**Kick-off: robotic lawn mower for sports grounds and parks**

Clubs, schools and councils buy our ride-on mowers through dealers. They are short of grounds staff, and now ask for a mower that works alone, without a buried boundary wire. We plan 5,000 a year.

What it has to do:
- Cut 12,000 m² every two days. The field is free for 12 hours a day, and charging counts within that.
- Run 2.4 hours on a charge at an average draw of 180 W.
- Climb a 35° grass bank, and stand on it with the power off.
- Keep all wheels on the ground when one drops into a 40 mm hollow.
- Turn on the spot without dragging a tyre sideways over the turf.
- Cut at any height from 30 to 85 mm, set from the app, and leave no uncut strip.
- Let grounds staff change blades on site with hand tools.

Limits:
- Drive through a 750 mm gate. Length 950 mm at most, height 400 mm.
- 35 kg at most, for a two-person lift.
- IP66; it lives outdoors and is hosed down.
- Withstand 250 N on the bumper near either end, and 150 N on the stop button.
- Meet IEC 60335-2-107.

It uses our existing dock. The dock's two sprung contacts are 70 mm apart and 154 mm above the ground, and give 25.2 V at up to 9 A. Its two guide channels are 205 mm apart.

Factory cost should stay under €1,500, tooling included over three years.

We assemble and test in house, and have a toolroom and a small machine shop. Our regular suppliers cover sheet metal, welding, electronics, castings of all kinds, springs, forgings, rubber, extrusions, plastics, gears, powder metal, plating and heat treatment.

The designer's answer:

**What the field and the bank ask for**

Two days give 24 working hours. About half of that goes on charging, which leaves 12 h of mowing, or 1,000 m²/h. At 0.84 m/s, with a fifth lost to laps and turns, the cut must be about 415 mm wide. I take 430.

At 29.8 kg, a 35° bank pulls with 29.8 × 9.81 × sin 35° = 168 N. The tyres need a grip of tan 35° = 0.70.

**Four driven wheels, two of them steered**

Rear drive with front castors is cheapest. With the battery in front, though, only about 60 % of the weight lies on the driven wheels uphill, so they would need a grip of 0.70/0.6 = 1.2, which grass doesn't give. Four fixed driven wheels climb, but in a spot turn each slides sideways about as far as it rolls.

So all four wheels are driven and the front two steer. For a turn about the middle of the rear axle, each front wheel toes in by atan(542/192) = 70.5°, and the steering gives 71°. The two wheels turn opposite ways, so each has its own motor. This gives 4.5 N m × 50/30, about 7 N m after losses. Dragging a locked tyre takes 90 N × 0.8 × 0.075 m = 5.4 N m. Two 6004 bearings carry each kingpin.

The rear axle rocks ±8° on a 12 mm pin, and the front wheels hang on sprung swing arms. The arms also droop when the mower is lifted, and Hall sensors report that.

**One drive module at every wheel**

A gearless hub motor would need some 46 times the torque of a 0.13 N m motor. At the same torque per volume that is 1.7 litres, more than the front rim holds. Instead, a 40 × 30 motor and a 64:1 planetary reducer lie in a tube inboard of the wheel.

Each module gives 6 N m, and the bank asks for 4.4. The four push with 2 × 6/0.100 + 2 × 6/0.112 = 227 N. A spring-applied brake on each rotor holds 0.15 × 64 = 9.6 N m, or 363 N in all. The brakes close when power goes. The middle of each tyre lies between the centres of its two 6002 bearings, so the weight doesn't lever on them. Side forces still do.

Cost decides for a single module. At 20,000 a year, one set of dies for tube, bearing housing and hub pays. The hub carries both wheel sizes' screw circles.

**Two discs that leave no strip**

One 430 mm disc would push the axles 211 mm further apart and make the mower 1,060 mm long. Two discs side by side fit. In one plane, however, their blades must not meet, which leaves grass standing between them. Staggering the discs costs about 70 mm of length.

I put the blades on two levels, 7.5 mm apart. Each disc has three blades pivoted at radius 85 and three at 73, and the levels are swapped between the discs. The outer blades reach √(109² + 9²) = 109.4 mm. With the axes 211 mm apart they overlap by 7.7 mm and pass over each other. Each motor gives 0.6 N m at 2,900 rpm, 180 W.

**A deck that lifts and floats**

Lead screws would hold the deck rigidly, so a molehill would lift the mower through its gears. The deck hangs on two 110 mm links instead. A worm gearmotor turns a toothed sector, and the front link only rests on the sector's peg, so the ground can push the deck up.

At the 62 mm cut all four link pivots lie in one line, where plain links could fold either way. A 40 mm crank on each link and a tie rod between them carry the deck through. The deck weighs 29 N, which asks for 29 × 0.11 = 3.2 N m. The lift gives 12.

**A dry tub and a nose that meets the dock**

A moulded PC-ABS tub and lid hold the electronics. The lid's foam seal is squeezed from 4 to 2.7 mm. A die-cast belly frame under the tub takes the arm hinges, and its two horns enter the dock's channels. Brass contacts sit at ±35 mm, 154 mm up.

The bumper slides 6 mm against springs on four steel posts, which are welded into a plate under the tub's floor. Two rubber buffers end the stroke, and Hall sensors read it.

**Bought parts and leads**

The dock's 25.2 V suits six lithium-ion cells in series, 21.6 V nominal. With 20 Ah they hold 432 Wh. Satellite positioning and cameras replace the boundary wire. Motors, reducers, brakes, bearings, shaft seals, cameras and the computer module are bought.

The front wheel motors' leads pass through the hollow kingpins and the rear ones run inside the axle. Slit grommets seal them at the tub, in holes that let the plugs through. The deck's leads hang in slack loops.

**How the pieces are made**

At 5,000 a year moulds pay. Most mouldings have 2.2 to 3 mm walls and about 1° of draft. The upper covers are ASA, for sunlight. Deck and skirt are glass-filled PP; rims, links and discs are glass-filled nylon. Link and hinge holes that lie across the mould's pull are drilled in line in a jig.

Tubes, housings and axle beam are die-cast A380, with bearing seats bored afterwards. Brackets, lift frame, tie rod and the bumper's post plate are blanked steel. Steering gears are sintered, link pins cold-headed, and kingpins and wheel shafts turned from stainless bar. The bumper's posts are turned from S355 bar, welded into their plate and zinc-plated with it.

**Assembly and service**

Drive modules, steering units and cutting motors are built and tested first. The bumper's posts, front axle, rear axle, skirt and deck go under the tub. Boards and harness follow, then the lid with head and cameras, then bumper, chin, battery and covers. The wheels come last.

The battery comes out through a belly hatch with six screws. For the lower blades, three screws free the plate under the disc. The upper blades need the disc off too, another three screws.

**Check against the brief**

- Area: not shown yet. 1,040 m²/h needs 11.5 h of mowing and nearly five recharges of some 2.4 h, about 23 of the 24 h. The fifth lost to laps and turns is a guess, though, and a quarter would make it 24.6 h. To be tested on grass; if it runs over, the wheels need a faster reducer.
- Run time: not met once the pack ages, and to be tested when new. 432/180 = 2.4 h leaves no reserve, so a new pack just reaches it if it can be emptied fully, and an aged one will fall short. The pack must grow to 25 Ah, or 540 Wh: 3 h when new, and 2.4 h once it has aged to 80 % and is due for replacement, which is to be tested. Frame and hatch leave room only upward, so the bay must rise by a quarter of the pack's 95 mm, and the leads above it must be laid anew.
- Bank: met for torque and brakes, with 227 and 363 N against 168 N. Grip on wet grass is to be tested; below 0.70 the tyres need other lugs.
- Hollow: met. If a rear wheel drops 40 mm, the axle tilts 4.3° of its 8°; if a front one does, the body rolls by about as much on the same pivot. The front arms' upward travel is only about 10 mm, so ride height and tyre clearance at full droop need checking on the first machine.
- Spot turn: met, 71° against 70.5°.
- Cutting height: met. The lower blades go from 20 to 95 mm. Setting it from the app, over Wi-Fi or 4G, is to be tested. Two bands, 4 and 12 mm wide, are cut by the upper level alone and stay 7.5 mm longer; their lowest cut is 27.5 mm.
- No uncut strip: met with blades flung out. A blade knocked far back can lose the overlap for a moment.
- Blade change: met with hand tools. On the wrong face, the outer blades of the two discs would meet and could break, and a warning in the manual won't stop that. So each blade's threaded insert is closed at its far end, and the screw enters from the right face only. This makes a left and a right disc, and a disc from another mower could bring the same clash. Their hub screws therefore sit at radius 13 on the left and 15 on the right, and neither disc fits the other's hub. A hub itself fits either spindle, so the spindles' flats and the hubs' bores must differ from side to side too. That isn't in the model yet, nor are the marks L and R that hubs and discs need, and the two blade levels are to be checked whenever a hub has been fitted. Blades on one level pass with 1.7 mm at the closest, less 0.3 mm of play and 0.7 mm as motors and discs shift on their seats. The tolerances of deck and blades must fit into the 0.7 mm left.
- Gate: met, 606 mm straight and 676 mm as the front wheels swing, against 750 mm.
- Length and height: met, 849 of 950 mm and 351 of 400 mm.
- Mass: met, 29.8 of 35 kg, or about 30.5 kg with the larger pack; the bank then pulls with 172 N, against the wheels' 227 N.
- IP66 and IEC 60335-2-107: to be tested.
- Bumper: met by calculation for the steel but not for the tub's floor, and to be tested. 250 N at 212 mm off centre turns the bumper until its slots press sideways on the posts. The near buffer sits at 33 mm and the posts stand 30 mm apart fore and aft, so they take up to 250 × 179/30 = 1.5 kN each way. If one post took it all, 4.8 mm under the floor, a plastic one moulded on the tub would be bent at some 73 MPa, and PC-ABS yields at about 55. The steel posts are 10 mm thick, with 8 mm stems in a 2.5 mm plate, and the bumper presses on them 2.25 mm under that plate. One stem is then bent at 1,500 × 2.25/47 = 72 MPa, and the plate, over a 20 mm strip on either side of it, at 1,500 × 3.5/(2 × 20.8) = 126 MPa; S355 yields at 355. Four M4 screws, 37 mm from the middle of their pattern, pass the 45 N m on to the tub's floor with 300 N each. That presses on 3 mm of PC-ABS with 25 MPa, or some 50 if only two of them bear. At 285 mm, near the bumper's end, all this grows by 1.4: the steel still holds, but two screws would press with 70 MPa. The floor must therefore double to 6 mm round them, with longer screws.
- Stop button: to be tested. After 4 mm it lands on the lid, which has to take the 150 N. How far the lid bends there must be worked out, and it may need ribs under the button.
- Dock: met, contacts 70 mm apart at 154 mm, horns 205 mm apart.
- Boundary wire: met in principle; positioning under trees is to be tested.
- Cost: not costed. Parts, labour and tooling, spread over 15,000 machines, must be added up against the €1,500 before release. The shared drive module, the single disc moulding for both sides and the moulded tub serve it.

The model below still has the 20 Ah pack, the 3 mm floor round the bumper's screws and hubs that fit either spindle. I won't release it until all three are changed: pack and floor miss the brief, and both alter the tub's mould, while a swapped hub could let the blades meet.

design.py (build123d, millimetres) builds the pieces and their assembly, and ends with product, the parts list, where each made piece names the folder of its shop programs. Its other words: bodies: what moves as one, the first standing still; joins: how the copies of a body hold; joints: a tree, each at 0 in the pose drawn; stops: copies that meet at the end of a range; loops: pins that close a linkage; couples: gears, screws, belts and cables; rolls: how it runs on the floor; springs: their two ends; cables: drawn only; order: each copy with the way it comes from, and how far; show: about six seconds of the product at work; along: threaded on before the wire is fixed; yearly: how many are made in a year; spec: the ratings, loads, sizes and flows of such a product; drives: what moves each axis; tools: tool points with their payload. Part 1 of 5:

FILE: design.py
"""Four-wheel-drive robotic lawn mower with two cutting discs. The nose points to -y."""

import math

from build123d import *


# An outline is a list of corners (x, y, radius), counter-clockwise; a plane is three points.


def both(half):
    """The whole outline, from its half on +x."""
    return [*half, *[(-x, y, r) for x, y, r in reversed(half)]]


def pairs(points):
    return [(side * x, y) for x, y in points for side in (1, -1)]


def oblong(x0, x1, y0, y1, r=0):
    return [(x1, y0, r), (x1, y1, r), (x0, y1, r), (x0, y0, r)]


def polar(r, count, first=0):
    return [(r * math.cos(a), r * math.sin(a)) for a in (math.radians(first + 360 * k / count) for k in range(count))]


def both_sides(planes):
    return [*planes, *[[(-x, y, z) for x, y, z in plane] for plane in planes]]


def level(z):
    return [(0, 0, z), (1, 0, z), (0, 1, z)]


def across(a, b):
    """The plane along x through two points (y, z)."""
    return [(0, *a), (1, *a), (0, *b)]


# Mouldings
WALL = 3  # load-bearing shells
SKIN = 2.5  # covers
DRAFT = math.tan(math.radians(1))
RIB_DRAFT = math.tan(math.radians(0.6))
BOSS_D, PILOT_D, CLEAR_D = 9, 3.3, 4.6  # for 4.2 thread-forming screws
SMALL_BOSS_D, SMALL_PILOT_D, SMALL_CLEAR_D = 6.5, 2.3, 3.2  # for 2.9 thread-forming screws
HEAD_GROMMET_D, GROMMET_D, AXLE_GROMMET_D, SMALL_GROMMET_D = 20, 16, 14, 9  # holes; a motor's plugs pass 14, a camera's 20

# Axles
FRONT_Y, FRONT_Z = -272, 100
REAR_Y, REAR_Z = 270, 112
TRACK_X = 300  # outer face of the tyres

# Tub and lid
BODY = both([(76, -398, 18), (76, -220, 40), (118, -124, 50), (168, -98, 40), (231, -28, 25), (231, 130, 20), (150, 185, 20), (150, 340, 30), (118, 368, 30)])
SHOULDER = both([(77, -399, 18), (77, -215, 50), (110, -108, 50), (156, -84, 35), (206, -22, 25), (208, 126, 20), (151, 183, 20), (151, 339, 30), (117, 368, 30)])
CROWN = both([(70, -392, 14), (70, -210, 55), (98, -92, 50), (142, -70, 30), (178, -26, 20), (178, 120, 20), (138, 172, 20), (138, 326, 25), (108, 352, 25)])
BELLY_Z, KEEL_Z, FLOOR_Z, REAR_FLOOR_Z = 78, 87, 128, 179
KEEL_FRONT, KEEL_BACK, REAR_STEP = -333, -119, 205
LEDGE_Z, RIM_Z, SHOULDER_Z, LID_Z = 184.5, 190, 232, 246
KEEL_IN, WAIST_Z, WAIST_IN, RIM_OUT = 8, 138, 0.75, 5  # the flank flares in one sweep from the keel to the rim, where the lid continues it
SEAL_HIGH, SEAL_FITTED, SEAL_EDGES, LID_EAR_T = 4, 2.7, (3.1, -1.5), 4.5
WELL = both([(50, -116.5, 8), (88, -66, 15), (88, 19, 8), (162, 19, 20), (162, 135, 20), (50, 150, 8), (50, 174, 8)])  # room for the deck's motors and links
WELL_Z = 192
WELL_RIB_Y, WELL_RIB_X, WELL_RIB_Z = 18, (90, 130), 212  # carries the deck's weight across the well's roof; half lengths of its top and foot
BAY, BAY_Z = oblong(-38.5, 38.5, -302, -151, 6), 186  # battery bay
LID_EARS = [((53, -408), (53, -400)), ((242, 20), (233, 20)), ((242, 95), (233, 95)), ((160, 218), (152, 218)), ((70, 378), (70, 370))]  # screw and root, behind nose panel, side panels and rear wheels
LID_WELLS, LID_POSTS, LID_SEAT_Z = pairs([(141, -62)]), pairs([(30, -262)]), 196  # along the waist the lid's screws lie inside: two from above, two from the battery bay
SKIRT_SCREWS, APRON_SCREWS = pairs([screw for screw, _ in LID_EARS[1:3]]), pairs([(84, -98)])
CHIN_SCREWS = pairs([(34, -380), (34, -350)])  # into the bumper's steel posts
FRAME_SCREWS = pairs([(62, -196), (58.5, -248), (55.5, -293), (29.5, -321)])
HATCH_SCREWS = pairs([(46, -142), (51, -228), (46, -311)])
REAR_RIBS_X, REAR_RIBS_Y, REAR_RIB_Z = (20, 66), (REAR_Y - 15, REAR_Y + 15, 332), 202  # carry the rear axle and the cross bar into the walls
YOKE_SCREWS = pairs([(x, y) for x in REAR_RIBS_X for y in REAR_RIBS_Y[:2]])  # M5, in inserts
YOKE_PEGS, YOKE_PEG_D = pairs([(84, REAR_Y)]), 9  # locate the yoke and take its shear
SEAT_Z, POST_Z = 82.5, 85.5  # under the heads of the belly's screws; ends of the hanging posts
CONTACTS, CONTACT_Z, CONTACT_Y, CONTACT_HOLE = (-35, 35), 154, -392.2, 7.5  # charging contacts
DOCK_BAY, DOCK_BAY_Z = both([(75, -410, 0), (53, -389, 5)]), 171  # the front wall stands back behind the nose panel's recess
SPRING_Z, SPRING_SEAT_X, SPRING_RIB_Y = 166, 80.2, 11  # front springs, and the ribs behind their seats
NOSE_CABLE, NOSE_CABLE_X = (-236, 166), 79  # y and z of the steering harness's way into the tub, and the face of its pad
AXLE_CABLES, DECK_CABLES = pairs([(50, REAR_Y)]), [(78, 0), (-78, 0), (72, -45)]
BAY_SOCKET, BAY_SOCKET_D, BAY_SOCKET_Z, BATTERY_PLUG = (0, -166), 22, 197, (16, 9, 9)  # the pack plugs itself in as it is pushed home
BAY_SOCKET_SCREWS = pairs([(18, BAY_SOCKET[1])])
HEAD_SCREWS, HEAD_CABLE = pairs([(52, -376), (32, -276)]), (0, -279)
PANEL_SCREWS = pairs([(168, -10), (168, 105)])
GATE_AT, GATE_D = (0, 18), 5.5  # stub of the sprue on tub and lid
COVER_SCREWS, COVER_CABLE, VENT_AT = pairs([(95, -25), (105, 305)]), (70, 150), (-70, 150)

# Boards
BOARD_T, BOARD_Z = 1.6, 203
MAIN_BOARD, MAIN_AT, MAIN_HOLES = (124, 104), (0, -42), pairs([(57, -47), (57, 47)])
DRIVE_BOARD, DRIVE_AT, DRIVE_HOLES = (98, 104), [(102, 78), (-102, 78), (0, 78)], pairs([(44, -47), (44, 47)])
VISION_BOARD, VISION_AT, VISION_HOLES = (110, 70), (0, -330), pairs([(45, -30), (45, 30)])
COMPUTER, COMPUTER_AT, COMPUTER_HOLES, COMPUTER_HOLE_D = (55, 40), (-26, 0), pairs([(24, -16.5), (24, 16.5)]), 2.7  # Compute Module 4 on the vision board, with its four M2.5 holes
COMPUTER_Z, COMPUTER_POST_D = (1.5, 2.7, 4.7), 5  # its underside, its top and its processor's top above the board
SINK_HIGH, SINK_BASE, SINK_FINS, SINK_FIN_T, SINK_PITCH, SINK_NOTCH = 20, 2, 8, 1.2, 5.5, (8, 14)  # its heat sink, notched over its antenna
HALL_BOARD, HALL_REACH = oblong(-7, 7, -5, 22, 1.5), 19  # the sensor lies HALL_REACH from the screw
ANGLE_BOARD = oblong(-7, 7, -5, 24, 1.5)
TUB_HALLS = [(58, -365, 138, 0), (-58, -365, 138, 0), (49.6, FRONT_Y, 138, -90), (-49.6, FRONT_Y, 138, 90), (29, 142, 202, 90)]  # x, y, z, turn: bumper, wheel droop, deck at the top
LID_BOARD_Z = 236  # the boards that hang under the lid

# Belly frame, hatch and chin
BELLY = both([(84, -331, 3), (84, -310.8, 0), (68, -310.8, 0), (68, -218.3, 48), (106.9, -129.5, 2)])  # behind the hinges it is flush with the keel
HATCH, HATCH_LOBE = oblong(-47, 47, -312, -136, 6), 15.5
LABEL = oblong(-40, 40, -278, -172, 4)
GASKET, GASKET_WIDE, GASKET_Z = oblong(-44.5, 44.5, -308, -145, 11), 4, 85
PAD = (20, 50, 6)  # presses the battery down
HATCH_RAIL_X, HATCH_BRACES = 36, (-310.6, -142)  # ribs under the battery's edges, and from screw to screw across each end
HORN = [(-312.6, 68, 6), (-312, BELLY_Z, 0), (-313.4, 116, 0), (-388, 116, 2), (-388.3, 109, 0), (-375.3, 109, 0), (-375, 105, 1), (-349, 68, 3)]  # guides the mower into its dock
HORN_CORE = [(-318.9, 74, 2), (-318, 120, 0), (-370.5, 120, 0), (-370, 106, 0), (-347.5, 74, 2)]
HORN_WEBS, HORN_WEB_T = (-322, -333.5, -345), 2.6  # brace each horn against the frame
HORN_X, HORN_T, LUG_X = 102.5, 13, 113.5
CHIN_LOW, CHIN_HIGH, CHIN_Z, CHIN_TOP_Z = oblong(-80, 80, -397, -334.5, 3), oblong(-81.5, 81.5, -409, -333.8, 3), 109, 121.8
CHIN_RIBS, CHIN_RIB_Z, CHIN_SLOTS = (-63, -21, 21, 63), 67, (-11.5, 0, 11.5)
CHIN_SHELF = [(79, -404, 0), (108, -391, 6), (108.5, -376, 0), (95.6, -376, 0), (95.6, -348, 2), (79, -348, 0)]  # closes the gap between chin and horn
HORN_SCREWS, CHIN_EAR_Z, HORN_LUG_T = pairs([(102, -382)]), 105.5, 7  # tie the chin to the horns

# Bumper: stations (x, how far the section lies back, how much its nose is cut back)
BUMPER_STATIONS = [(212, 0, 0), (285, 23, 2), (294, 26, 18)]
BUMPER_BACK, BUMPER_SEAM, BUMPER_FACE = -428, -441, -463
BUMPER_Z = (84, 94, 117, 142)  # underside, lower crease, upper crease, top
BUMPER_TOOTH = (62, 76, 121, 78)  # inner side, end of the flat, run-out, underside
BUMPER_TRAVEL, BUMPER_SWING = 6, 2.5  # straight back, and about the far post when a corner is hit
BEAM_TAPER, BEAM_RELIEF = (100, 165), 7  # from where to where the beam's back tapers, and by how much, to clear the steered tyres
BUFFER, BUFFER_AT, BUFFER_STEM, BUFFER_GIVE = (26, 33.5, 11), pairs([(33, 133.5)]), 6, 3  # rubber end stops against the tub's front wall; x and z; what the slots leave them
BUMPER_SCREWS, BUMPER_SCREW_Z = (-60, -20, 20, 60), 112
BRACKET_T, BRACKET_X, BRACKET_Z, BRACKET_END, RAIL_X = 2.5, 74, 122, -341, 45
BUMPER_POST_D, POST_STEM_D = 10, 8  # four steel posts guide the bumper and carry the chin
POST_PLATE, POST_PLATE_T = oblong(-42.5, 42.5, -387.5, -336, 4), 2.5  # they are welded into a plate under the tub's floor
BUMPER_POST = [(BUMPER_POST_D / 2 - 0.5, POST_Z), (BUMPER_POST_D / 2, POST_Z + 0.5), (BUMPER_POST_D / 2, FLOOR_Z - POST_PLATE_T), (POST_STEM_D / 2, FLOOR_Z - POST_PLATE_T), (POST_STEM_D / 2, FLOOR_Z - 0.1)]
BUMPER_SPRING_X, BUMPER_SPRING_Y = 58, (-388, -358)

# Skirt round the deck
SKIRT = both([(110, -118, 0), (193, -104, 80), (268, -86, 20), (289, -75, 8), (289, 112, 10), (226, 148, 0)])
SKIRT_WAIST = both([(110, -115, 0), (193, -101, 80), (265, -77, 20), (287.5, -66, 7), (287.5, 110, 9), (225, 145, 0)])
SKIRT_TOP = both([(110, -110, 0), (190, -96, 80), (260, -72, 20), (281.5, -60, 5), (281.5, 106, 5), (222, 139, 0)])
SKIRT_OPENING = both([(119.5, -40, 0), (120, -94, 0), (156, -88, 0), (222, -22, 0), (222, 220, 0)])
SKIRT_Z, SKIRT_GAP_Z, SKIRT_WAIST_Z = 68, 93, 108
SKIRT_TEETH = [(155, -119, -95), (193, -112, -89), (231, -101, -78)]  # x, front, back
APRON_X, APRON_Y = 115.5, (-129, -58)
APRON_TEETH, APRON_TOOTH_Y = [39 * k for k in range(-3, 4)], (-128.5, -106)
# The bracket inside each side wall: a ledge with two pads, all facing inward and down at 45 degrees; the side panel is screwed to it
PANEL_BRACKET_Y, PANEL_BRACKET_X, PANEL_PAD_X, PANEL_PAD_WIDE = (-32, 55), 282, 274.5, 16
PANEL_FEET, PANEL_FOOT_Z, PANEL_FOOT_T = pairs([(280, -14), (280, 43)]), 82, 5.4

# Rear comb, which hangs from the cross bar on two pins and swings back over what it meets
COMB = [(213, 311, 0), (204, 325.5, 14), (189, 334.5, 60), (156, 344, 150), (100, 349, 300)]  # its lower edge, from the end to the middle
COMB_Z, COMB_TOP_Z, COMB_WING_Z, COMB_WING_X, COMB_LEAN = 63, 124, 162, 104, math.tan(math.radians(20))
COMB_PITCH, COMB_FIN_DEEP, COMB_FIN_T = 23.7, 8, 2.2
COMB_FINS = [k * COMB_PITCH for k in range(-8, 9)]
MESH_PITCH, MESH_ROWS, MESH_HOLE, MESH_T = 4.74, 9, 3.4, 1.1
COMB_PIVOT, COMB_EYE_X, COMB_EYE_R, COMB_EYE_T, COMB_TAIL, COMB_SWING = (356, 126), 2.5 * COMB_PITCH, 6, 5, 14, 34.5
BAR, BAR_Z, BAR_LIP_Z = both([(100, 323, 6), (100, 378, 1), (116, 378, 1), (116, 386, 1)]), 133, 121
FORK_X, FORK_T, COMB_PIN_HOLE = (39, 64.6), 4.4, 5.1
BAR_RIBS = [(77, [(357, BAR_Z + 1, 0), (365, 125, 1), (368, BAR_Z + 1, 0)]), (98, [(346, BAR_Z + 1, 0), (351, 122, 4), (363, 117, 3), (366, 126, 3), (366.5, BAR_Z + 1, 0)])]  # x and outline; they hang between the comb's fins
BAR_SCREWS = pairs([(11.5, 352), (88, REAR_RIBS_Y[2])])
COMB_PIN_GRIP = FORK_X[1] - FORK_X[0] + FORK_T + 0.3
COMB_PIN = [(4, -1.6), (4, 0), (2.49, 0), (2.49, COMB_PIN_GRIP), (2, COMB_PIN_GRIP), (2, COMB_PIN_GRIP + 0.8), (2.49, COMB_PIN_GRIP + 0.8), (2.49, COMB_PIN_GRIP + 2), (2.1, COMB_PIN_GRIP + 2.4)]

# Nose panel
NOSE_BACK, NOSE_LOW_Z, NOSE_TOP_Z, NOSE_EDGE_R = -403.6, 143, 312.8, 2
NOSE = both([(76, NOSE_LOW_Z, 4), (84.5, 219, 40), (57, NOSE_TOP_Z, 6)])  # from the front
NOSE_PROFILE = [(-380, 127, 0), (-380, 327, 0), (-410, 327, 0), (-429.8, 216, 45), (-413, 127, 0)]  # from the side, with its round brow
FUNNEL = [*both_sides([[(53, -413, 309), (75.5, -427.5, 227), (48.5, -406, 288)]]), across((-403.5, 270), (-410, 308)), across((-427.8, 226), (-405, 267)), across((-410, 309.4), (-430, 310.4)), across((-436, 0), (-436, 1))]
NOSE_RECESS = [(-440, 120, 0), (CONTACT_Y - SKIN, 120, 0), (CONTACT_Y - SKIN, 165, 3), (-416, 172.5, 1.2), (-425, 206, 3.5), (-440, 215, 0)]  # the sunk field falls away into the charging recess
RECESS_SIDES = both_sides([[(78.5, -428, 208), (71.5, -418, 155), (68.5, -416, 172.5)]])
NOSE_SLOT = both([(57, 229, 0.8), (44, 236.5, 9)])
WINDOW, WINDOW_Z, WINDOW_DEEP = (91, 36), 289, 5.5
LENSES = [(-17, 17), (7, 9), (22, 5)]  # x and size: colour camera, depth receiver, depth emitter
WINDOW_AT = Plane((0, -403.5 - 6.5 * (WINDOW_Z - 270) / 38, WINDOW_Z), x_dir=(1, 0, 0), z_dir=(0, -38, -6.5))

# Cowl with its wings
COWL_Z = 277
COWL_FRONT = across((-425, 228), (-412, NOSE_TOP_Z))
WING_EDGE, WING_Z, WING_R = ((84, -421), (211, -337)), 259, 5
WING_TOP, WING_UNDER = [(195, -340, 247), (110, -390, 257), (100, -225, 263)], [(100, -400, 231), (200, -400, 222.5), (100, -300, 243)]
WING = [[(84, -421, 233), (211, -337, 229), (110, -395, 257)], [(211, -337, 229), (211, -268, 237), (209, -300, 247)], [(211, -337, 234), (211, -268, 241), (195, -340, 247)], [(211, -268, 237), (84, -205, 250), (84, -208, 262)], WING_TOP]
HUMP = [[(84.5, -424.5, 231), (72, -417.5, COWL_Z), (74.8, -394, COWL_Z)], [(74.8, -394, COWL_Z), (76.5, -330, COWL_Z), (88, -355, 240)], [(76.5, -330, COWL_Z), (68, -245, COWL_Z), (88, -355, 240)]]
HUMP_BACK = [across((-243, COWL_Z), (-88, 251)), across((-88, 251), (-87.8, 240))]
LINER = [(81, -418.6, 0), (207.5, -335, 2), (207.5, -270.5, 2), (81, -208, 0)]
LINER_SCREWS = [(182, -334), (130.5, -338.5), (186, -293.5), (120, -272)]
LINER_T, LINER_FIELD_DEEP, LINER_NOTCH_D, LINER_RIB = 2.2, 3.6, 13, ((85.5, -406), (85.5, -300))
LINER_FIELD = [(111, -400, 0), (179.5, -354.5, 0), (179.5, -316, 3), (150, -314, 0), (118, -285, 5), (94, -285, 3), (94, -395, 0), (104, -388.5, 0)]  # hangs under the light strip, notched at both ends
LIGHT, LIGHT_Z = (82, 10.5, 8), 228.8  # long, high, deep

# Camera head
HEAD = both([(62.3, -410, 1), (106, -360, 3), (95, -326, 3), (76, -317, 10), (48, -271, 20), (24, -243, 12)])
POD_Z, CHEEK_Z, HEAD_Z, CAP_LIP_Z, CAP_Z, TOP_Z = 292, 301, 333.5, 329, 336, 351
POD_UNDER, POD_WALL = [(106, -360, POD_Z - 0.5), (95, -326, POD_Z - 1.5), (75, -395, 284.5)], [*HUMP[1][:2], (75, -394, POD_Z)]
CHEEKS = [(both([(72, -417.5, 4), (73.2, -408, 10), (74.7, -393, 0)]), COWL_Z), (both([(64.2, -413.9, 4), (69.8, -407.5, 10), (74.3, -393.5, 0)]), CHEEK_Z),
          (both([(60.5, -409, 4), (65.5, -405, 10), (73.5, -394, 0)]), 312)]  # they continue the cowl's hump beside the nose panel, up to the cap
ROOF = [(-230, 240, 0), (-230, CAP_Z, 0), (-364, CAP_Z, 25), (-420, 314.5, 0), (-420, 240, 0)]  # from the side
BRIM, BRIM_FRONT_Z, BRIM_R = 3.4, 308, 2.5  # how far the cap stands out, where its chamfered underside ends, and the round of its edge
CAP_CORNERS = both_sides([[(64.6, -413.6, CHEEK_Z), (57.5, -413.5, 317), (73, -402.5, 321)]])  # they lean in with the cheeks
CAP_FOOT = [(-420, CHEEK_Z, 0), (-407.6, CHEEK_Z, 0), (-407, 312.6, 6), (-395, 320, 0), (-420, 320, 0)]  # the brim turns down into the cheeks
SIDE_WINDOW, SIDE_LENS_Z, SIDE_CAMERA_Z = (27, 34), 311, 304
DOME, DOME_Y = [(x, y, 14) for x, y in polar(54, 8, 22.5)], -314  # over the satellite antenna
CAP_SCREWS = [(62, -345), (-62, -345), (0, -254)]
CAMERA_SCREWS, CAMERA_Z, HEAD_SEAT_Z = pairs([(37, -389)]), 288, LID_Z + SKIN + 2
NOSE_SCREWS = pairs([(50, -389)])  # hold the nose panel's tabs, under the cap

# Side panels: stations (x, z, front, back, the way inward)
SIDE_PANEL = [(181, 249, -72, 163, (0, -1)), (251, 229, -21, 134, (-0.68, -0.9)), (297, 114, -50, 85, (-1, -0.2)), (298.5, 90, -68, 68, (-1, 0)), (299, 73, -66, 56, (-1, 0))]
PANEL_DEEP, HONEYCOMB = 8, 26

# Top cover
COVER_FOOT = both([(120, -90, 20), (188, -56, 15), (188, 165, 20), (205, 190, 20), (205, 350, 30), (160, 386, 25)])
COVER_WAIST = both([(114, -82, 20), (177, -52, 15), (177, 165, 20), (180, 192, 20), (174, 335, 30), (142, 368, 25)])
COVER_TOP = both([(95, -60, 15), (145, -38, 12), (148, 165, 20), (150, 195, 20), (146, 318, 22), (122, 342, 20)])
COVER_LOW_Z, COVER_Z = 216, 266
DISPLAY, DISPLAY_Y, KEYS, KEYS_Y, RAIN_AT = (88, 68), 150, (88, 24), 207, (0, 30)
STOP, STOP_Y, STOP_Z, STOP_TRAVEL, STOP_MAGNET_X = (90, 54), 272, 274, 4, 28

# Wheels: radii, and the tyre's width; z = 0 is the outer face
FRONT_WHEEL = dict(tip=FRONT_Z, tread=90, rim=86.5, ring=75, crest=65, notch=61.5, eye=52, cap=48, screws=41, badge=17.5, wide=66, lug_turn=4.5)
REAR_WHEEL = dict(tip=REAR_Z, tread=102.5, rim=99, ring=86.5, crest=75, notch=71, eye=60, cap=54, screws=47, badge=19.5, wide=72, lug_turn=8.5)
LUGS, CAP_SCREW_COUNT, TYRE_KEYS = 18, 5, 6
WEB_Z, CAP_SEAT_Z, CAP_FACE_Z = -9, -4.5, 3

# Wheel drive; z points outward, from the tube's flange, and y up
DRIVE_X = 242
BOND = 0.025  # a side, for retaining compound
TUBE_R, TUBE_END, FLANGE_R, TUBE_WEB_Z, END_CAP_R = 24, -115, 52, -100, 21
PAD_Y, PAD_START, PAD_END, PAD_AT, SPIGOT_D, PILOT_DEEP = 30, -72, -25, -50, 17, 3.2  # where kingpin or axle beam is bolted on
PAD_SCREWS = pairs([(16, -9), (16, 9)])  # across and along the tube
STATOR_D, STATOR_Z, STATOR_LONG = 40, -89, 30
REDUCER_D, REDUCER_LONG, REDUCER_RATIO = 42, 45, 64
SHIELD_Z, SHIELD_BEARING_Z, SHIELD_PLAY = -47.5, -51, 0.02  # the rotor's second bearing, between stator and reducer
BRAKE, BRAKE_SCREWS, BRAKE_LEAD = (32, 14, 40, 2.5), polar(16.5, 3, 90), polar(13.5, 1, 30)[0]  # body and flange, each across and long
BRAKE_VOLTS, BRAKE_WATTS = 18, 2.5  # its coil releases down to an empty pack
DRIVE_FLATS, FLATS_END, HUB_HEX, HEX_PLAY, HUB_TOP = 8, 2.8, 13, 0.12, 53  # across the wheel shaft's flats in the reducer and in the hub
REDUCER_PEGS, REDUCER_PEG = polar(19.5, 2), (3, 5.2)  # key the reducer's flange to the bearing housing, which clamps it: size, and where they end
HUB_TAP = (12, 14)  # depths of the shaft's blind M6 hole
HOUSING_SCREWS = polar(32, 4, 45)
WHEEL_BEARINGS, WHEEL_SEAL_Z, NOSE_Z, HUB_Z, HUB_FACE_Z = (6, 21), 31, 38.5, 40, 46
MOTOR_TUBE_BORE = [(0, TUBE_END), (END_CAP_R + 0.3, TUBE_END), (END_CAP_R, TUBE_WEB_Z), (8.4, TUBE_WEB_Z), (7.996, TUBE_WEB_Z + 0.4), (7.996, TUBE_WEB_Z + 5), (6.5, TUBE_WEB_Z + 5), (6.5, TUBE_WEB_Z + 6), (18.5, TUBE_WEB_Z + 6), (18.7, STATOR_Z),
                   (STATOR_D / 2 + BOND, STATOR_Z), (STATOR_D / 2 + BOND, SHIELD_Z), (REDUCER_D / 2 + BOND, SHIELD_Z), (REDUCER_D / 2 + BOND, -0.5), (REDUCER_D / 2 + 0.5, 0), (0, 0)]
WHEEL_SHAFT = [(5.5, -9.5), (5.99, -9), (5.99, 3), (7, 3), (7.505, 3.5), (7.505, 4.9), (7.15, 4.9), (7.15, 6), (7.505, 6), (7.505, 30), (10, 30), (10, HUB_Z - 1.8), (9, HUB_Z), (7.45, HUB_Z), (7.45, HUB_TOP - 1.5), (6.4, HUB_TOP - 0.5)]
ROTOR_SHAFT = [(2.6, TUBE_WEB_Z - 7), (3, TUBE_WEB_Z - 6.6), (3, TUBE_WEB_Z), (3.6, TUBE_WEB_Z), (4.004, TUBE_WEB_Z + 0.4), (4.004, TUBE_WEB_Z + 5), (5, TUBE_WEB_Z + 5), (5, STATOR_Z), (3.98, STATOR_Z),
               (3.98, SHIELD_BEARING_Z), (3.004, SHIELD_BEARING_Z), (3.004, -35.4), (2.6, -35)]
HOUSING_OUTSIDE = [(19.6, NOSE_Z), (20.4, 8.5), (21.9, 7), (36.7, 7), (37, 0)]
INNER_SEAT = [(26.7, 0), (26.7, 1.5), (24.02, 1.5), (24.02, 3), (16.5, 3), (15.99, 3.5), (15.99, WHEEL_BEARINGS[0] + 9), (13.5, WHEEL_BEARINGS[0] + 9)]
OUTER_SEAT = [(16.5, NOSE_Z), (15.99, NOSE_Z - 0.5), (15.99, WHEEL_BEARINGS[1]), (13.2, WHEEL_BEARINGS[1])]

# Steering and front suspension; x points outward, from the kingpin
KINGPIN_X, STEER = DRIVE_X + PAD_AT, 71
SPOT_TURN = math.degrees(math.atan((REAR_Y - FRONT_Y) / KINGPIN_X))  # both front axes point at the middle of the rear axle
HINGE_X, HINGE_Z, KNUCKLE_Y, LUG_Y = 84, 90, 37.5, 42.3
DROOP, BUMP, PIN_GRIP = 7.5, 3, 0.03
DROOP_STOP, DROOP_STOP_Y, LEG_RIB = (6, 24), 31.3, 12.5  # how far up the leg its front rib lands on the frame's stop block
PRONG_Z, PRONG_X, STEM_X = 148.5, -105.5, -103.7  # two prongs carry the bump stops; the stem between them holds the droop magnet
BUMP_CAP = (11.4, 7, 5, 6)  # rubber cap on a prong: outside, bore, its depth, and the rubber ahead of the prong
HOUSING = [(38, -34, 33), (38, 34, 33), (-76, 53, 0), (-76, -53, 0)]  # the sealed part
HOOD = [*HOUSING[:3], (-104, 52, 0), (-104, -52, 0), HOUSING[3]]  # its walls run on to the tub, over spring and harness
HOOD_ROOM, GEAR_ROOM = [(-76, -53, 0), (-76, 53, 0), (-130, 51, 0), (-130, -51, 0)], [*HOUSING[:2], (-76, 53, 7), (-76, -53, 7)]
PAN_TOP, PAN_FLOOR = oblong(-76, -25, -38, 38, 6), oblong(-75.5, -26, -31, 31, 6)  # under the steering motor
HOUSING_Z, HOUSING_RIM_Z, HOUSING_TOP_Z = 146, 196, 224
HOUSING_BOSSES = [(x, side * y) for x, y in ((-62, 42.4), (-26, 36.5)) for side in (1, -1)]
LEG_TOP = (-74, HOUSING_Z + 4)
KNUCKLE = (HINGE_X - KINGPIN_X, HINGE_Z)
LEG_WAY = (Vector(LEG_TOP) - Vector(KNUCKLE)).normalized()
KNUCKLE_RIBS = [8.6 * k for k in range(-4, 5)]
STEER_MODULE, STEER_TEETH, STEER_PINION_TEETH = 1.25, 50, 30
GEARMOTOR_X, GEARMOTOR_Z, GEARMOTOR_EAR = -STEER_MODULE * (STEER_TEETH + STEER_PINION_TEETH) / 2, 194.5, 27
GEARMOTOR_LONG = 60  # a flat outer-rotor motor of 16 on a three-stage head of 44
KINGPIN_BEARINGS, BARREL_D, STEER_GEAR_Z = (156.5, 182), 41.99, (194, 195.5, 205)
KINGPIN = [(SPIGOT_D / 2 - 0.4, 128), (SPIGOT_D / 2 - 0.02, 128.4), (SPIGOT_D / 2 - 0.02, 130), (23.5, 130), (23.5, 135), (12.5, 135), (12.5, KINGPIN_BEARINGS[0] - 2.3), (11.3, KINGPIN_BEARINGS[0]), (10.005, KINGPIN_BEARINGS[0]),
           (10.005, 205), (9.5, 205), (9.5, 206.3), (10.005, 206.3), (10.005, 207.5), (9.5, 208)]
KINGPIN_BORE, KINGPIN_FLAT, ANGLE_BOARD_Z = 14, 18.5, 213
HOUSING_SPRING_X, HOUSING_CABLE = -77, (-18, 209)
GASKET_T, GASKET_FITTED = 1.5, 1

# Rear axle; the origin is the middle between the wheels
AXLE_END, AXLE_R, PIVOT_Z, ROCK = 163, 27.5, 38, 8
AXLE_SCREWS, AXLE_SLOTS = pairs([(53, -14), (53, 14)]), (-25, -15, -5, 5, 15, 25)
AXLE_FLUTES = [(33, 64.5, AXLE_R + 1.5, 47), (69, 117, AXLE_R, 33), (126, 153, AXLE_R - 0.7, 0)]  # from, to, radius, degrees ahead of the bottom
PIVOT_FACE, YOKE_Y, YOKE_X, YOKE_T, STOP_PAD_X = 26.3, 27.6, 95, 3, 135
YOKE_HOLE, YOKE_CABLE_D, YOKE_SLOT = 12.02, 21, 1.6  # one peg's hole is a slot, longer by so much
PIVOT_PIN = [(9, -3), (9, 0), (5.98, 0), (5.98, 61.5), (5.75, 61.5), (5.75, 62.6), (5.98, 62.6), (5.98, 64.5), (5.4, 65)]

# Deck
DISC_X, DISC_Y, BLADE_Z, CUT_LOW, CUT_HIGH = 105.5, 81, 62, 20, 95
DECK_SIDE = [(225, 126.5, 105), (188, 163.5, 15), (187, 192, 6)]  # sweeps round the disc
DECK_LIP_Y, DECK_LIP_Z = -56.5, 84
DECK = both([(121, DECK_LIP_Y, 0), (122, -79, 3), (194, -72, 0), (225, -66, 0), *DECK_SIDE])
DECK_CORNER = [(194, -72, 91), (233, -66, 75), (233, -30, 91)]  # the roof falls to the skid's nose
SKID, SKID_WIDE = [(-68, 100, 0), (-65, 46, 38), (186, 46, 14), (190, 100, 0)], 11  # its side view
DECK_Z, SKID_Z = 91, 46
TONGUE, TONGUE_X = [(-70, 72.3), (-35, 75), (15, DECK_Z - WALL)], 113  # underside of the deck's lowered front
DECK_RIBS = [(130, -80, -32), (161, -78, -21), (192.5, -73, 5)]  # x, front, back
MOTOR_SCREWS = polar(43.5, 4)

# Deck lift
LINK_LONG, LINK_X, LINK_R, PIVOTS_Y, LINK_Z, PIN_HOLE = 110, 29, 7, (-104, 46), 140, 8.1
CRANK, CRANK_ANGLE, CRANK_X, TIE_T = 40, 75, 7, 3  # a tie rod joins the cranks of both links, so that the deck stays level while the links pass their dead centre
CRANK_AT, TIE_GRIP = polar(CRANK, 1, CRANK_ANGLE)[0], 2 * CRANK_X + TIE_T + 0.5
TIE_LONG = PIVOTS_Y[1] - PIVOTS_Y[0]
TIE = [(TIE_LONG + 9, -9, 8), (TIE_LONG + 9, 9, 8), (-9, 9, 8), (-9, -9, 8), (7, -9, 8), (28, 2.5, 10), (TIE_LONG - 24, 2.5, 10), (TIE_LONG - 7, -9, 8)]  # arched over the raised front link
LIFT_UP, LIFT_DOWN, LIFT_END = [math.degrees(math.asin(rise / LINK_LONG)) for rise in (CUT_HIGH - BLADE_Z, BLADE_Z - CUT_LOW, FLOOR_Z - WALL - DECK_Z)]
FLOAT = LIFT_DOWN + LIFT_END  # the ground can push the deck up until it meets the skirt, so the gears never carry the mower
LIFT_PEG, LIFT_PEG_D = 34, 10.4
LIFT_MODULE, SECTOR_TEETH, LIFT_PINION_TEETH, PINION_RISE, SECTOR_X = 1.5, 60, 15, 6, (30, 39, 42.7)
LIFT_CENTRES = LIFT_MODULE * (SECTOR_TEETH + LIFT_PINION_TEETH) / 2
PINION_AT = (PIVOTS_Y[0] + LIFT_CENTRES * math.cos(math.radians(PINION_RISE)), LINK_Z + LIFT_CENTRES * math.sin(math.radians(PINION_RISE)))
FRAME_X, FRAME_T, FRAME_Y = (-45, 45), 2, (-114, 58)
FRAME_WAIST_Z, LINK_SPACER = 172, 13  # the flanges run through from pivot to pivot; the deck's front pin and the motor's screws are reached under them
LIFT_SCREWS = pairs([(30, -80), (30, 30)])
LIFT_X = -4  # the lift lies off centre, so that the raised left cutting motor clears its gearmotor
FRAME_NUTS = [(x - LIFT_X, y) for x, y in LIFT_SCREWS]
WORM_TILT, WORM_HOLES = 9, [(u, v) for u in (-13, 35) for v in (-15, 15)]
EAR_X = 32
FRAME_GRIP, DECK_GRIP = FRAME_X[1] - FRAME_X[0] + 0.3, 2 * EAR_X + 3.8

# Cutting spindle and disc
BLADE, BLADE_TIP, BLADE_HOLE = (34, 18, 0.8), 24, 6.3
BLADE_BEVEL = 20
OUTER_BLADE_R, INNER_BLADE_R = 85, 73  # pivots on the lobes and between them; the outer blades' circles overlap on the centre line
DISC_Z, DISC_HUB_Z, HUB_TOP_Z, DISC_SCREWS = BLADE_Z + 1.5, 81.2, 90.2, {1: polar(13, 3, 60), -1: polar(15, 3, 60)}  # left and right differ, so that a disc fits only its own hub
UPPER_BLADE_Z = DISC_Z + 6  # top of the pivots' bosses, which are as long as their M4 inserts
PLATE_Z, PLATE_SCREWS = 55, polar(73, 3, 90)
DISC_RIM, LOBE_R, LOBE_BLEND = (84.5, 95), 38, 22  # radius of disc and plate between the three lobes, and over them
HUB_CUP = (19.6, 67.5)  # covers the spindle's nut: across, underside
SPINDLE = [(3.2, 70), (4, 70.8), (4, 79.6), (3.1, 79.6), (3.1, 81.6), (4.99, 81.6), (4.99, HUB_TOP_Z), (5.7, HUB_TOP_Z), (6.004, HUB_TOP_Z + 0.8), (6.004, 108), (8, 108), (8, 110), (6.98, 110), (6.98, 127), (6.004, 127), (6.004, 134.5), (5.5, 135)]
CUTTER_D, CUTTER_Z, CASE_Z, SPINDLE_BEARINGS = 70, 110, 136, (100, 127)
CUTTER_CABLE = polar(24.3, 1, 225)[0]
CASE_BORE = [(11, DECK_Z - 1), (11, SPINDLE_BEARINGS[0]), (13.99, SPINDLE_BEARINGS[0]), (13.99, CUTTER_Z), (CUTTER_D / 2 + BOND, CUTTER_Z), (CUTTER_D / 2 + BOND, CASE_Z - 0.8), (CUTTER_D / 2 + 0.5, CASE_Z)]
WAVE = (23, 27.6, 0.3, 1.4)  # inside, outside, sheet and working height of the washer that preloads the bearings
COVER_SEAT = [(14.4, SPINDLE_BEARINGS[1]), (14.008, SPINDLE_BEARINGS[1] + 0.4), (14.008, SPINDLE_BEARINGS[1] + 8 + WAVE[3])]
COVER_SPIGOT = [(34.3, CASE_Z - 7), (34.97, CASE_Z - 6.3), (34.97, CASE_Z - 5), (33.45, CASE_Z - 5), (33.45, CASE_Z - 2.35), (34.97, CASE_Z - 2.35), (34.97, CASE_Z)]
CONTACT = [(2.5, -10), (2.5, -1), (2.24, -1), (2.24, 0), (6.5, 0), (6.5, 2.2), (5.7, 3)]  # M5
POST_END_Y = CONTACT_Y - SKIN - 0.2  # it stands through the nose panel, so that the contact is clamped on brass
POST = [(3.55, 0), (CONTACT_HOLE / 2 + 0.02, -0.4), (CONTACT_HOLE / 2 + 0.02, -10.9), (6, -10.9), (6, -15.2), (1.5, -15.2), (1.5, -16.3), (2, -16.3), (2, -22.7), (1.55, -23.2)]  # M4 stud
POST_TAP, POST_DRILL = 11.3, 12.7  # depths of its blind M5 hole

# Springs: wire, outside, active coils, free and fitted length
ARM_SPRING = (2.8, 21.6, 6, 46, KINGPIN_X + HOUSING_SPRING_X - SPRING_SEAT_X)
BUMPER_SPRING = (1.3, 8.6, 12, 36, BUMPER_SPRING_Y[1] - BUMPER_SPRING_Y[0] - 0.05)
STOP_SPRING = (1, 16, 5, 36, STOP_Z - SKIN - LID_Z)

# Bought parts
BEARINGS = {"696": (6, 15, 5, 8.9), "688": (8, 16, 5, 10.6), "6001": (12, 28, 8, 17.1), "6002": (15, 32, 9, 20.4), "6004": (20, 42, 12, 27)}  # bore, outside, width, inner ring
C3_BEARINGS = ("688", "6001", "6002")  # both rings are pressed, which would use up the normal internal clearance
HEADS = {("ISO4762", 3): (5.5, 3, 2.5), ("ISO7380", 6): (10.5, 3.3, 4), ("ISO4762", 4): (7, 4, 3), ("ISO4762", 5): (8.5, 5, 4), ("ISO7380", 4): (7.6, 2.2, 2.5), ("ISO7380", 5): (9.5, 2.75, 3), ("ISO7045", 2.5): (5, 2.1, 0), ("ISO7045", 4): (8, 3.1, 0), ("TAPPING", 4.2): (8, 3.49, 0), ("TAPPING", 2.9): (5.5, 2.41, 0)}  # across, high, key
BATTERY, BATTERY_Y = (76.6, 150.6, 94.8), -226.5
ANTENNA = (62, 12)
VOLTS = 21.6

# Where the leads are plugged into the boards
PLUG_Y, DRIVE_PLUGS, MAIN_PLUGS, CHARGE_PLUG_X, HEAD_PLUG_X, HALL_PLUG = 40, (-29, 0, 29), (-39, -13, 13, 39), 36, -20, 9
LOGIC_PLUGS, LOGIC_PLUG_Y, BATTERY_PLUG_Y, THERMISTOR_PLUG = (-42, -20, 42), 28, -36, (-52, 20)
SIGNAL_PLUGS, SIGNAL_PLUG_Y, DRIVE_LOGIC_X, MOTOR_PLUG_Y = (-32, 18, 32.5), -46, -18, 38

POWER_PLUG_HIGH, FLAT_PLUG_LONG = 23, 14  # a mated supply plug stands so high; battery and motor plugs lie flat and reach so far past the board
SOCKET_PEGS, SOCKET_PEG_D = pairs([(8.02, -3.18)]), 3  # of a four-way Mega-Fit socket
SENSOR_X, SENSOR_YS = 52, (-32, -19, -6, 7, 20)
VISION_PLUGS = {"harness": (6, 27), "lamp": (21, -28), "front": (-12, 27), "side": (29, 27), "antenna": (-33, -28), "4G": (20.3, 15)}
MOBILE_ANTENNA_AT = (0, -232)

# Leads, and where they pass the grommets that take several (x, y, diameter)
LEAD, THIN_LEAD, POWER_WIRE = 5, 3, 3.2
ARM_LEADS = [(-2.4, -0.6, LEAD), (2.7, -1.6, 3.5), (1.2, 3, THIN_LEAD)]  # wheel motor, steering motor, angle sensor
HEAD_LEADS = [(x, y, THIN_LEAD) for x, y in polar(5.5, 6)]


# ---------------------------------------------------------------- drafted shapes that the pieces share


def strip(p, q, width, r=0):
    """An oblong along the line from p to q, which reaches r past both."""
    way = (Vector(q) - Vector(p)).normalized()
    side, a, b = Vector(way.Y, -way.X) * (width / 2), Vector(p) - way * r, Vector(q) + way * r
    return [(c.X, c.Y, r * 0.96) for c in (a + side, b + side, b - side, a - side)]


def corners(outline, z, grow):
    """Start, middle, end, centre and turn of each corner of an outline that has grown outward; z is one height, or one for each corner."""
    out, points, heights = [], [Vector(x, y) for x, y, _ in outline], z if isinstance(z, list) else [z] * len(outline)
    for k, p in enumerate(points):
        a, b = (p - points[k - 1]).normalized(), (points[(k + 1) % len(points)] - p).normalized()
        na, nb, turn = Vector(a.Y, -a.X), Vector(b.Y, -b.X), math.atan2(a.cross(b).Z, a.dot(b))
        p, side = p + (na + nb) * (grow / (1 + na.dot(nb))) + Vector(0, 0, heights[k]), math.copysign(1, turn)
        r = max(outline[k][2] + side * grow, 0.4) if outline[k][2] else 0
        start, end = p - a * (r * math.tan(abs(turn) / 2)), p + b * (r * math.tan(abs(turn) / 2))
        centre = start - na * (side * r)
        out.append((start, centre + (p - centre).normalized() * r if r else None, end, centre, turn))
    return out


def flat(outline, z=0, grow=0):
    ring, edges = corners(outline, z, grow), []
    for (start, middle, end, *_), after in zip(ring, ring[1:] + ring[:1]):
        edges += [Edge.make_three_point_arc(start, middle, end)] if middle is not None else []
        edges.append(Edge.make_line(end, after[0]))
    return Face(Wire(edges))


def panel(a, b, c, d):
    """The face between the lines a-b and d-c."""
    if abs((b - a).cross(d - a).normalized().dot(c - a)) < 1e-7:
        return Face(Wire.make_polygon([a, b, c, d]))
    return Face.make_surface_from_curves(Edge.make_line(a, b), Edge.make_line(d, c))


def tiers(*levels):
    """A ruled loft through levels (outline, z, grow)."""
    rings, faces = [corners(*level) for level in levels], [flat(*levels[0]), flat(*levels[-1])]
    for low, high in zip(rings, rings[1:]):
        for k, (a, b) in enumerate(zip(low, high)):
            faces.append(panel(low[k - 1][2], a[0], b[0], high[k - 1][2]))
            if a[1] is not None and math.hypot(a[3].X - b[3].X, a[3].Y - b[3].Y) < 1e-7:
                faces.append(Face.revolve(Edge.make_line(a[0], b[0]), abs(math.degrees(a[4])), Axis(a[3], (0, 0, a[4]))))
            elif a[1] is not None:
                faces.append(Face.make_surface_from_curves(Edge.make_three_point_arc(*a[:3]), Edge.make_three_point_arc(*b[:3])))
    return Solid(Shell(faces))


def skin(*rings):
    """A ruled loft through flat polygons in space."""
    rings = [[Vector(p) for p in ring] for ring in rings]
    sides = [panel(a[k - 1], a[k], b[k], b[k - 1]) for a, b in zip(rings, rings[1:]) for k in range(len(a))]
    return Solid(Shell([Face(Wire.make_polygon(rings[0])), *sides, Face(Wire.make_polygon(rings[-1]))]))


def block(outline, root, tip, grow=0, draft=DRAFT):
    """An outline extruded from root to tip, narrowing by the draft."""
    return tiers((outline, root, grow), (outline, tip, grow - abs(tip - root) * draft))


def slab(outline, z0, z1, at=Plane.XY, grow=0):
    return Solid.extrude(flat(outline, z0, grow), (0, 0, z1 - z0)).moved(at.location)


def sharp(points):
    return [(x, y, 0) for x, y in points]


def rod(p, q, d, d_end=None):
    at, length = Plane(p, z_dir=Vector(q) - Vector(p)), (Vector(q) - Vector(p)).length
    return Solid.make_cone(d / 2, d_end / 2, length, at) if d_end else Solid.make_cylinder(d / 2, length, at)


def pegs(points, root, tip, d, draft=RIB_DRAFT):
    """Bosses or holes along z, d across at the tip."""
    return [rod((x, y, root), (x, y, tip), d + 2 * abs(tip - root) * draft, d if draft else None) for x, y in points]


def bores(points, z0, z1, d):
    return pegs(points, z0, z1, d, 0)


def rib(p, q, root, tip, thick):
    return block(strip(p, q, thick), root, tip, draft=RIB_DRAFT)


def fin(profile, x, thick, root, tip):
    """A plate across x with an outline in (y, z), thinning from root to tip."""
    return slab(profile, x - thick, x + thick, Plane.YZ) & block(oblong(x - thick / 2, x + thick / 2, -600, 600), root, tip, draft=RIB_DRAFT)


def spun(profile):
    """A profile of (r, z) revolved about z."""
    return Solid.revolve(Face(Wire.make_polygon([(r, 0, z) for r, z in profile])), 360, Axis.Z)


def drilled(mouth, direction, d, deep):
    return spun([(0, 0), (d / 2, 0), (d / 2, deep), (0, deep + 0.3 * d)]).moved(Plane(mouth, z_dir=direction).location)


def facets(planes, inside, inset=0):
    """The convex solid within planes, each given by three points; inside is any point in it."""
    solid = Solid.make_box(1200, 1200, 1200, Plane((-600, -600, -400)))
    for a, b, c in ([Vector(p) for p in plane] for plane in planes):
        out = (b - a).cross(c - a).normalized()
        out = -out if out.dot(Vector(inside) - a) > 0 else out
        solid = solid.split(Plane(a - out * inset, z_dir=out), keep=Keep.BOTTOM)
    return solid


def pebble(planes, inside, inset, r):
    """The same solid with all its edges rounded."""
    return facets(planes, inside, r).offset_3d([], r - inset).solid()


def rounded(solid, r, which):
    """The solid with a fillet on the edges whose middle passes the test."""
    return solid.solid().fillet(r, [edge for edge in solid.edges() if which(edge @ 0.5)])


def height(plane, x, y):
    a, b, c = (Vector(p) for p in plane)
    n = (b - a).cross(c - a)
    return a.Z - (n.X * (x - a.X) + n.Y * (y - a.Y)) / n.Z


def twice(*solids):
    return [*solids, *[solid.mirror(Plane.YZ) for solid in solids]]


def turned(solids, count, first=0):
    return [solid.rotate(Axis.Z, first + 360 * k / count) for k in range(count) for solid in solids]


def d_hole(d, over_flat, z0, z1):
    """A round with one flat, on +x."""
    return rod((0, 0, z0), (0, 0, z1), d) - slab(oblong(over_flat - d / 2, d, -d, d), z0 - 1, z1 + 1)


def gear_face(module, teeth, backlash, first=0):
    """An involute spur gear of 20 degrees, with a tooth's middle at the angle first."""
    pitch, angle = module * teeth / 2, math.radians(20)
    base, root, tip = pitch * math.cos(angle), pitch - 1.25 * module, pitch + module
    foot = max(base, root)
    half = lambda r: (math.pi * module / 2 - backlash) / (2 * pitch) + math.tan(angle) - angle - math.tan(math.acos(base / r)) + math.acos(base / r)
    at = lambda r, a: Vector(r * math.cos(a), r * math.sin(a))
    edges, step = [], 2 * math.pi / teeth
    for middle in (math.radians(first) + k * step for k in range(teeth)):
        for side in (-1, 1):
            edges.append(Edge.make_three_point_arc(*[at(r, middle + side * half(r)) for r in (foot, (foot + pitch) / 2 + 0.2 * module, tip)]))
            edges += [Edge.make_line(at(root, middle + side * half(foot)), at(foot, middle + side * half(foot)))] if foot > root else []
        edges.append(Edge.make_three_point_arc(*[at(tip, middle + k * half(tip)) for k in (-1, 0, 1)]))
        edges.append(Edge.make_three_point_arc(at(root, middle + half(foot)), at(root, middle + step / 2), at(root, middle + step - half(foot))))
    return Face(Wire(edges))


# ---------------------------------------------------------------- chassis


def tub_form(inset, top):
    """The outside flares up to the rim; the inside ends upright under the seal's ledge."""
    upper = [(BODY, 168, -WAIST_IN + 3.6 - inset), (BODY, top, -WAIST_IN + 3.9 - inset)] if inset else [(BODY, 186, RIM_OUT - 0.1), (BODY, top, RIM_OUT)]
    return tiers((BODY, KEEL_Z + inset, -KEEL_IN - inset), (BODY, 104, 0.4 - KEEL_IN - inset), (BODY, WAIST_Z, -WAIST_IN - inset), *upper)


def tub_hollows(grow):
    """What is hollowed out of the tub from below: battery bay, deck well, and the steps of its floor."""
    steps = [(oblong(-300, 300, KEEL_BACK, 420), FLOOR_Z), (oblong(-150, 150, -450, KEEL_FRONT), FLOOR_Z), (oblong(-290, 290, REAR_STEP, 430), REAR_FLOOR_Z), (DOCK_BAY, DOCK_BAY_Z)]
    return [block(BAY, BAY_Z + grow, KEEL_Z - 1, grow, -RIB_DRAFT), *[block(outline, top + grow, 80, grow, -DRAFT) for outline, top in [(WELL, WELL_Z), *steps]]]


def tub_room(inset, top):
    return tub_form(inset, top) - tub_hollows(inset)


def lid_screws():
    return pairs([screw for screw, _ in LID_EARS])


def board_screws():
    return [(x + u, y + v) for (x, y), holes in [(MAIN_AT, MAIN_HOLES), *[(at, DRIVE_HOLES) for at in DRIVE_AT]] for u, v in holes]


def hall_seat(place, deep):
    """The boss under a sensor board, and the fence that keeps the board from turning."""
    seat = [*pegs([(0, 0)], -deep, 0, SMALL_BOSS_D), block(oblong(-6, 6, -7, -5.2), 0.9, -deep, draft=-RIB_DRAFT), block(oblong(-1, 1, -6, -2), 0, -deep, draft=-RIB_DRAFT)]
    return [solid.moved(place) for solid in seat]


def tub_halls():
    return [Pos(x, y, z) * Rot(0, 0, turn) for x, y, z, turn in TUB_HALLS]


def tub_ribs():
    """Ribs from the spring seats to the battery bay, one across the deck's well, and a grid over the rear axle."""
    low, wide = LEDGE_Z - 0.5, BODY[7][0] + 1.5
    struts = [rib((41, FRONT_Y + y), (80, FRONT_Y + y), KEEL_Z + 2, low, 3.6) & tub_form(1.5, LEDGE_Z) for y in (SPRING_RIB_Y, -SPRING_RIB_Y)]
    side = sharp([(149.5, FLOOR_Z + 2), (369.5, FLOOR_Z + 2), (369.5, low), (340, REAR_RIB_Z), (200, REAR_RIB_Z), (149.5, WELL_Z + 4)])
    face = slab(sharp([(wide, 170), (wide, low), (70, REAR_RIB_Z), (-70, REAR_RIB_Z), (-wide, low), (-wide, 170)]), -400, 0, Plane.XZ)
    bridge = slab(both([(WELL_RIB_X[1], WELL_Z + 2, 0), (WELL_RIB_X[0], WELL_RIB_Z, 0)]), -400, 0, Plane.XZ) & rib((-160, WELL_RIB_Y), (160, WELL_RIB_Y), WELL_Z + 2, WELL_RIB_Z + 1, 2.4)
    return [*twice(*struts, *[fin(side, x, 3.7, FLOOR_Z + 2, REAR_RIB_Z + 1) for x in REAR_RIBS_X]), *[rib((-160, y), (160, y), REAR_FLOOR_Z + 2, REAR_RIB_Z + 1, 2.6) & face for y in REAR_RIBS_Y], bridge]


def inner_flat(y, z, x, r):
    """An upright flat inside the tub's leaning wall."""
    return block(oblong(x - 8, x + 0.2, y - r, y + r), LEDGE_Z + 1, z - r, draft=RIB_DRAFT)
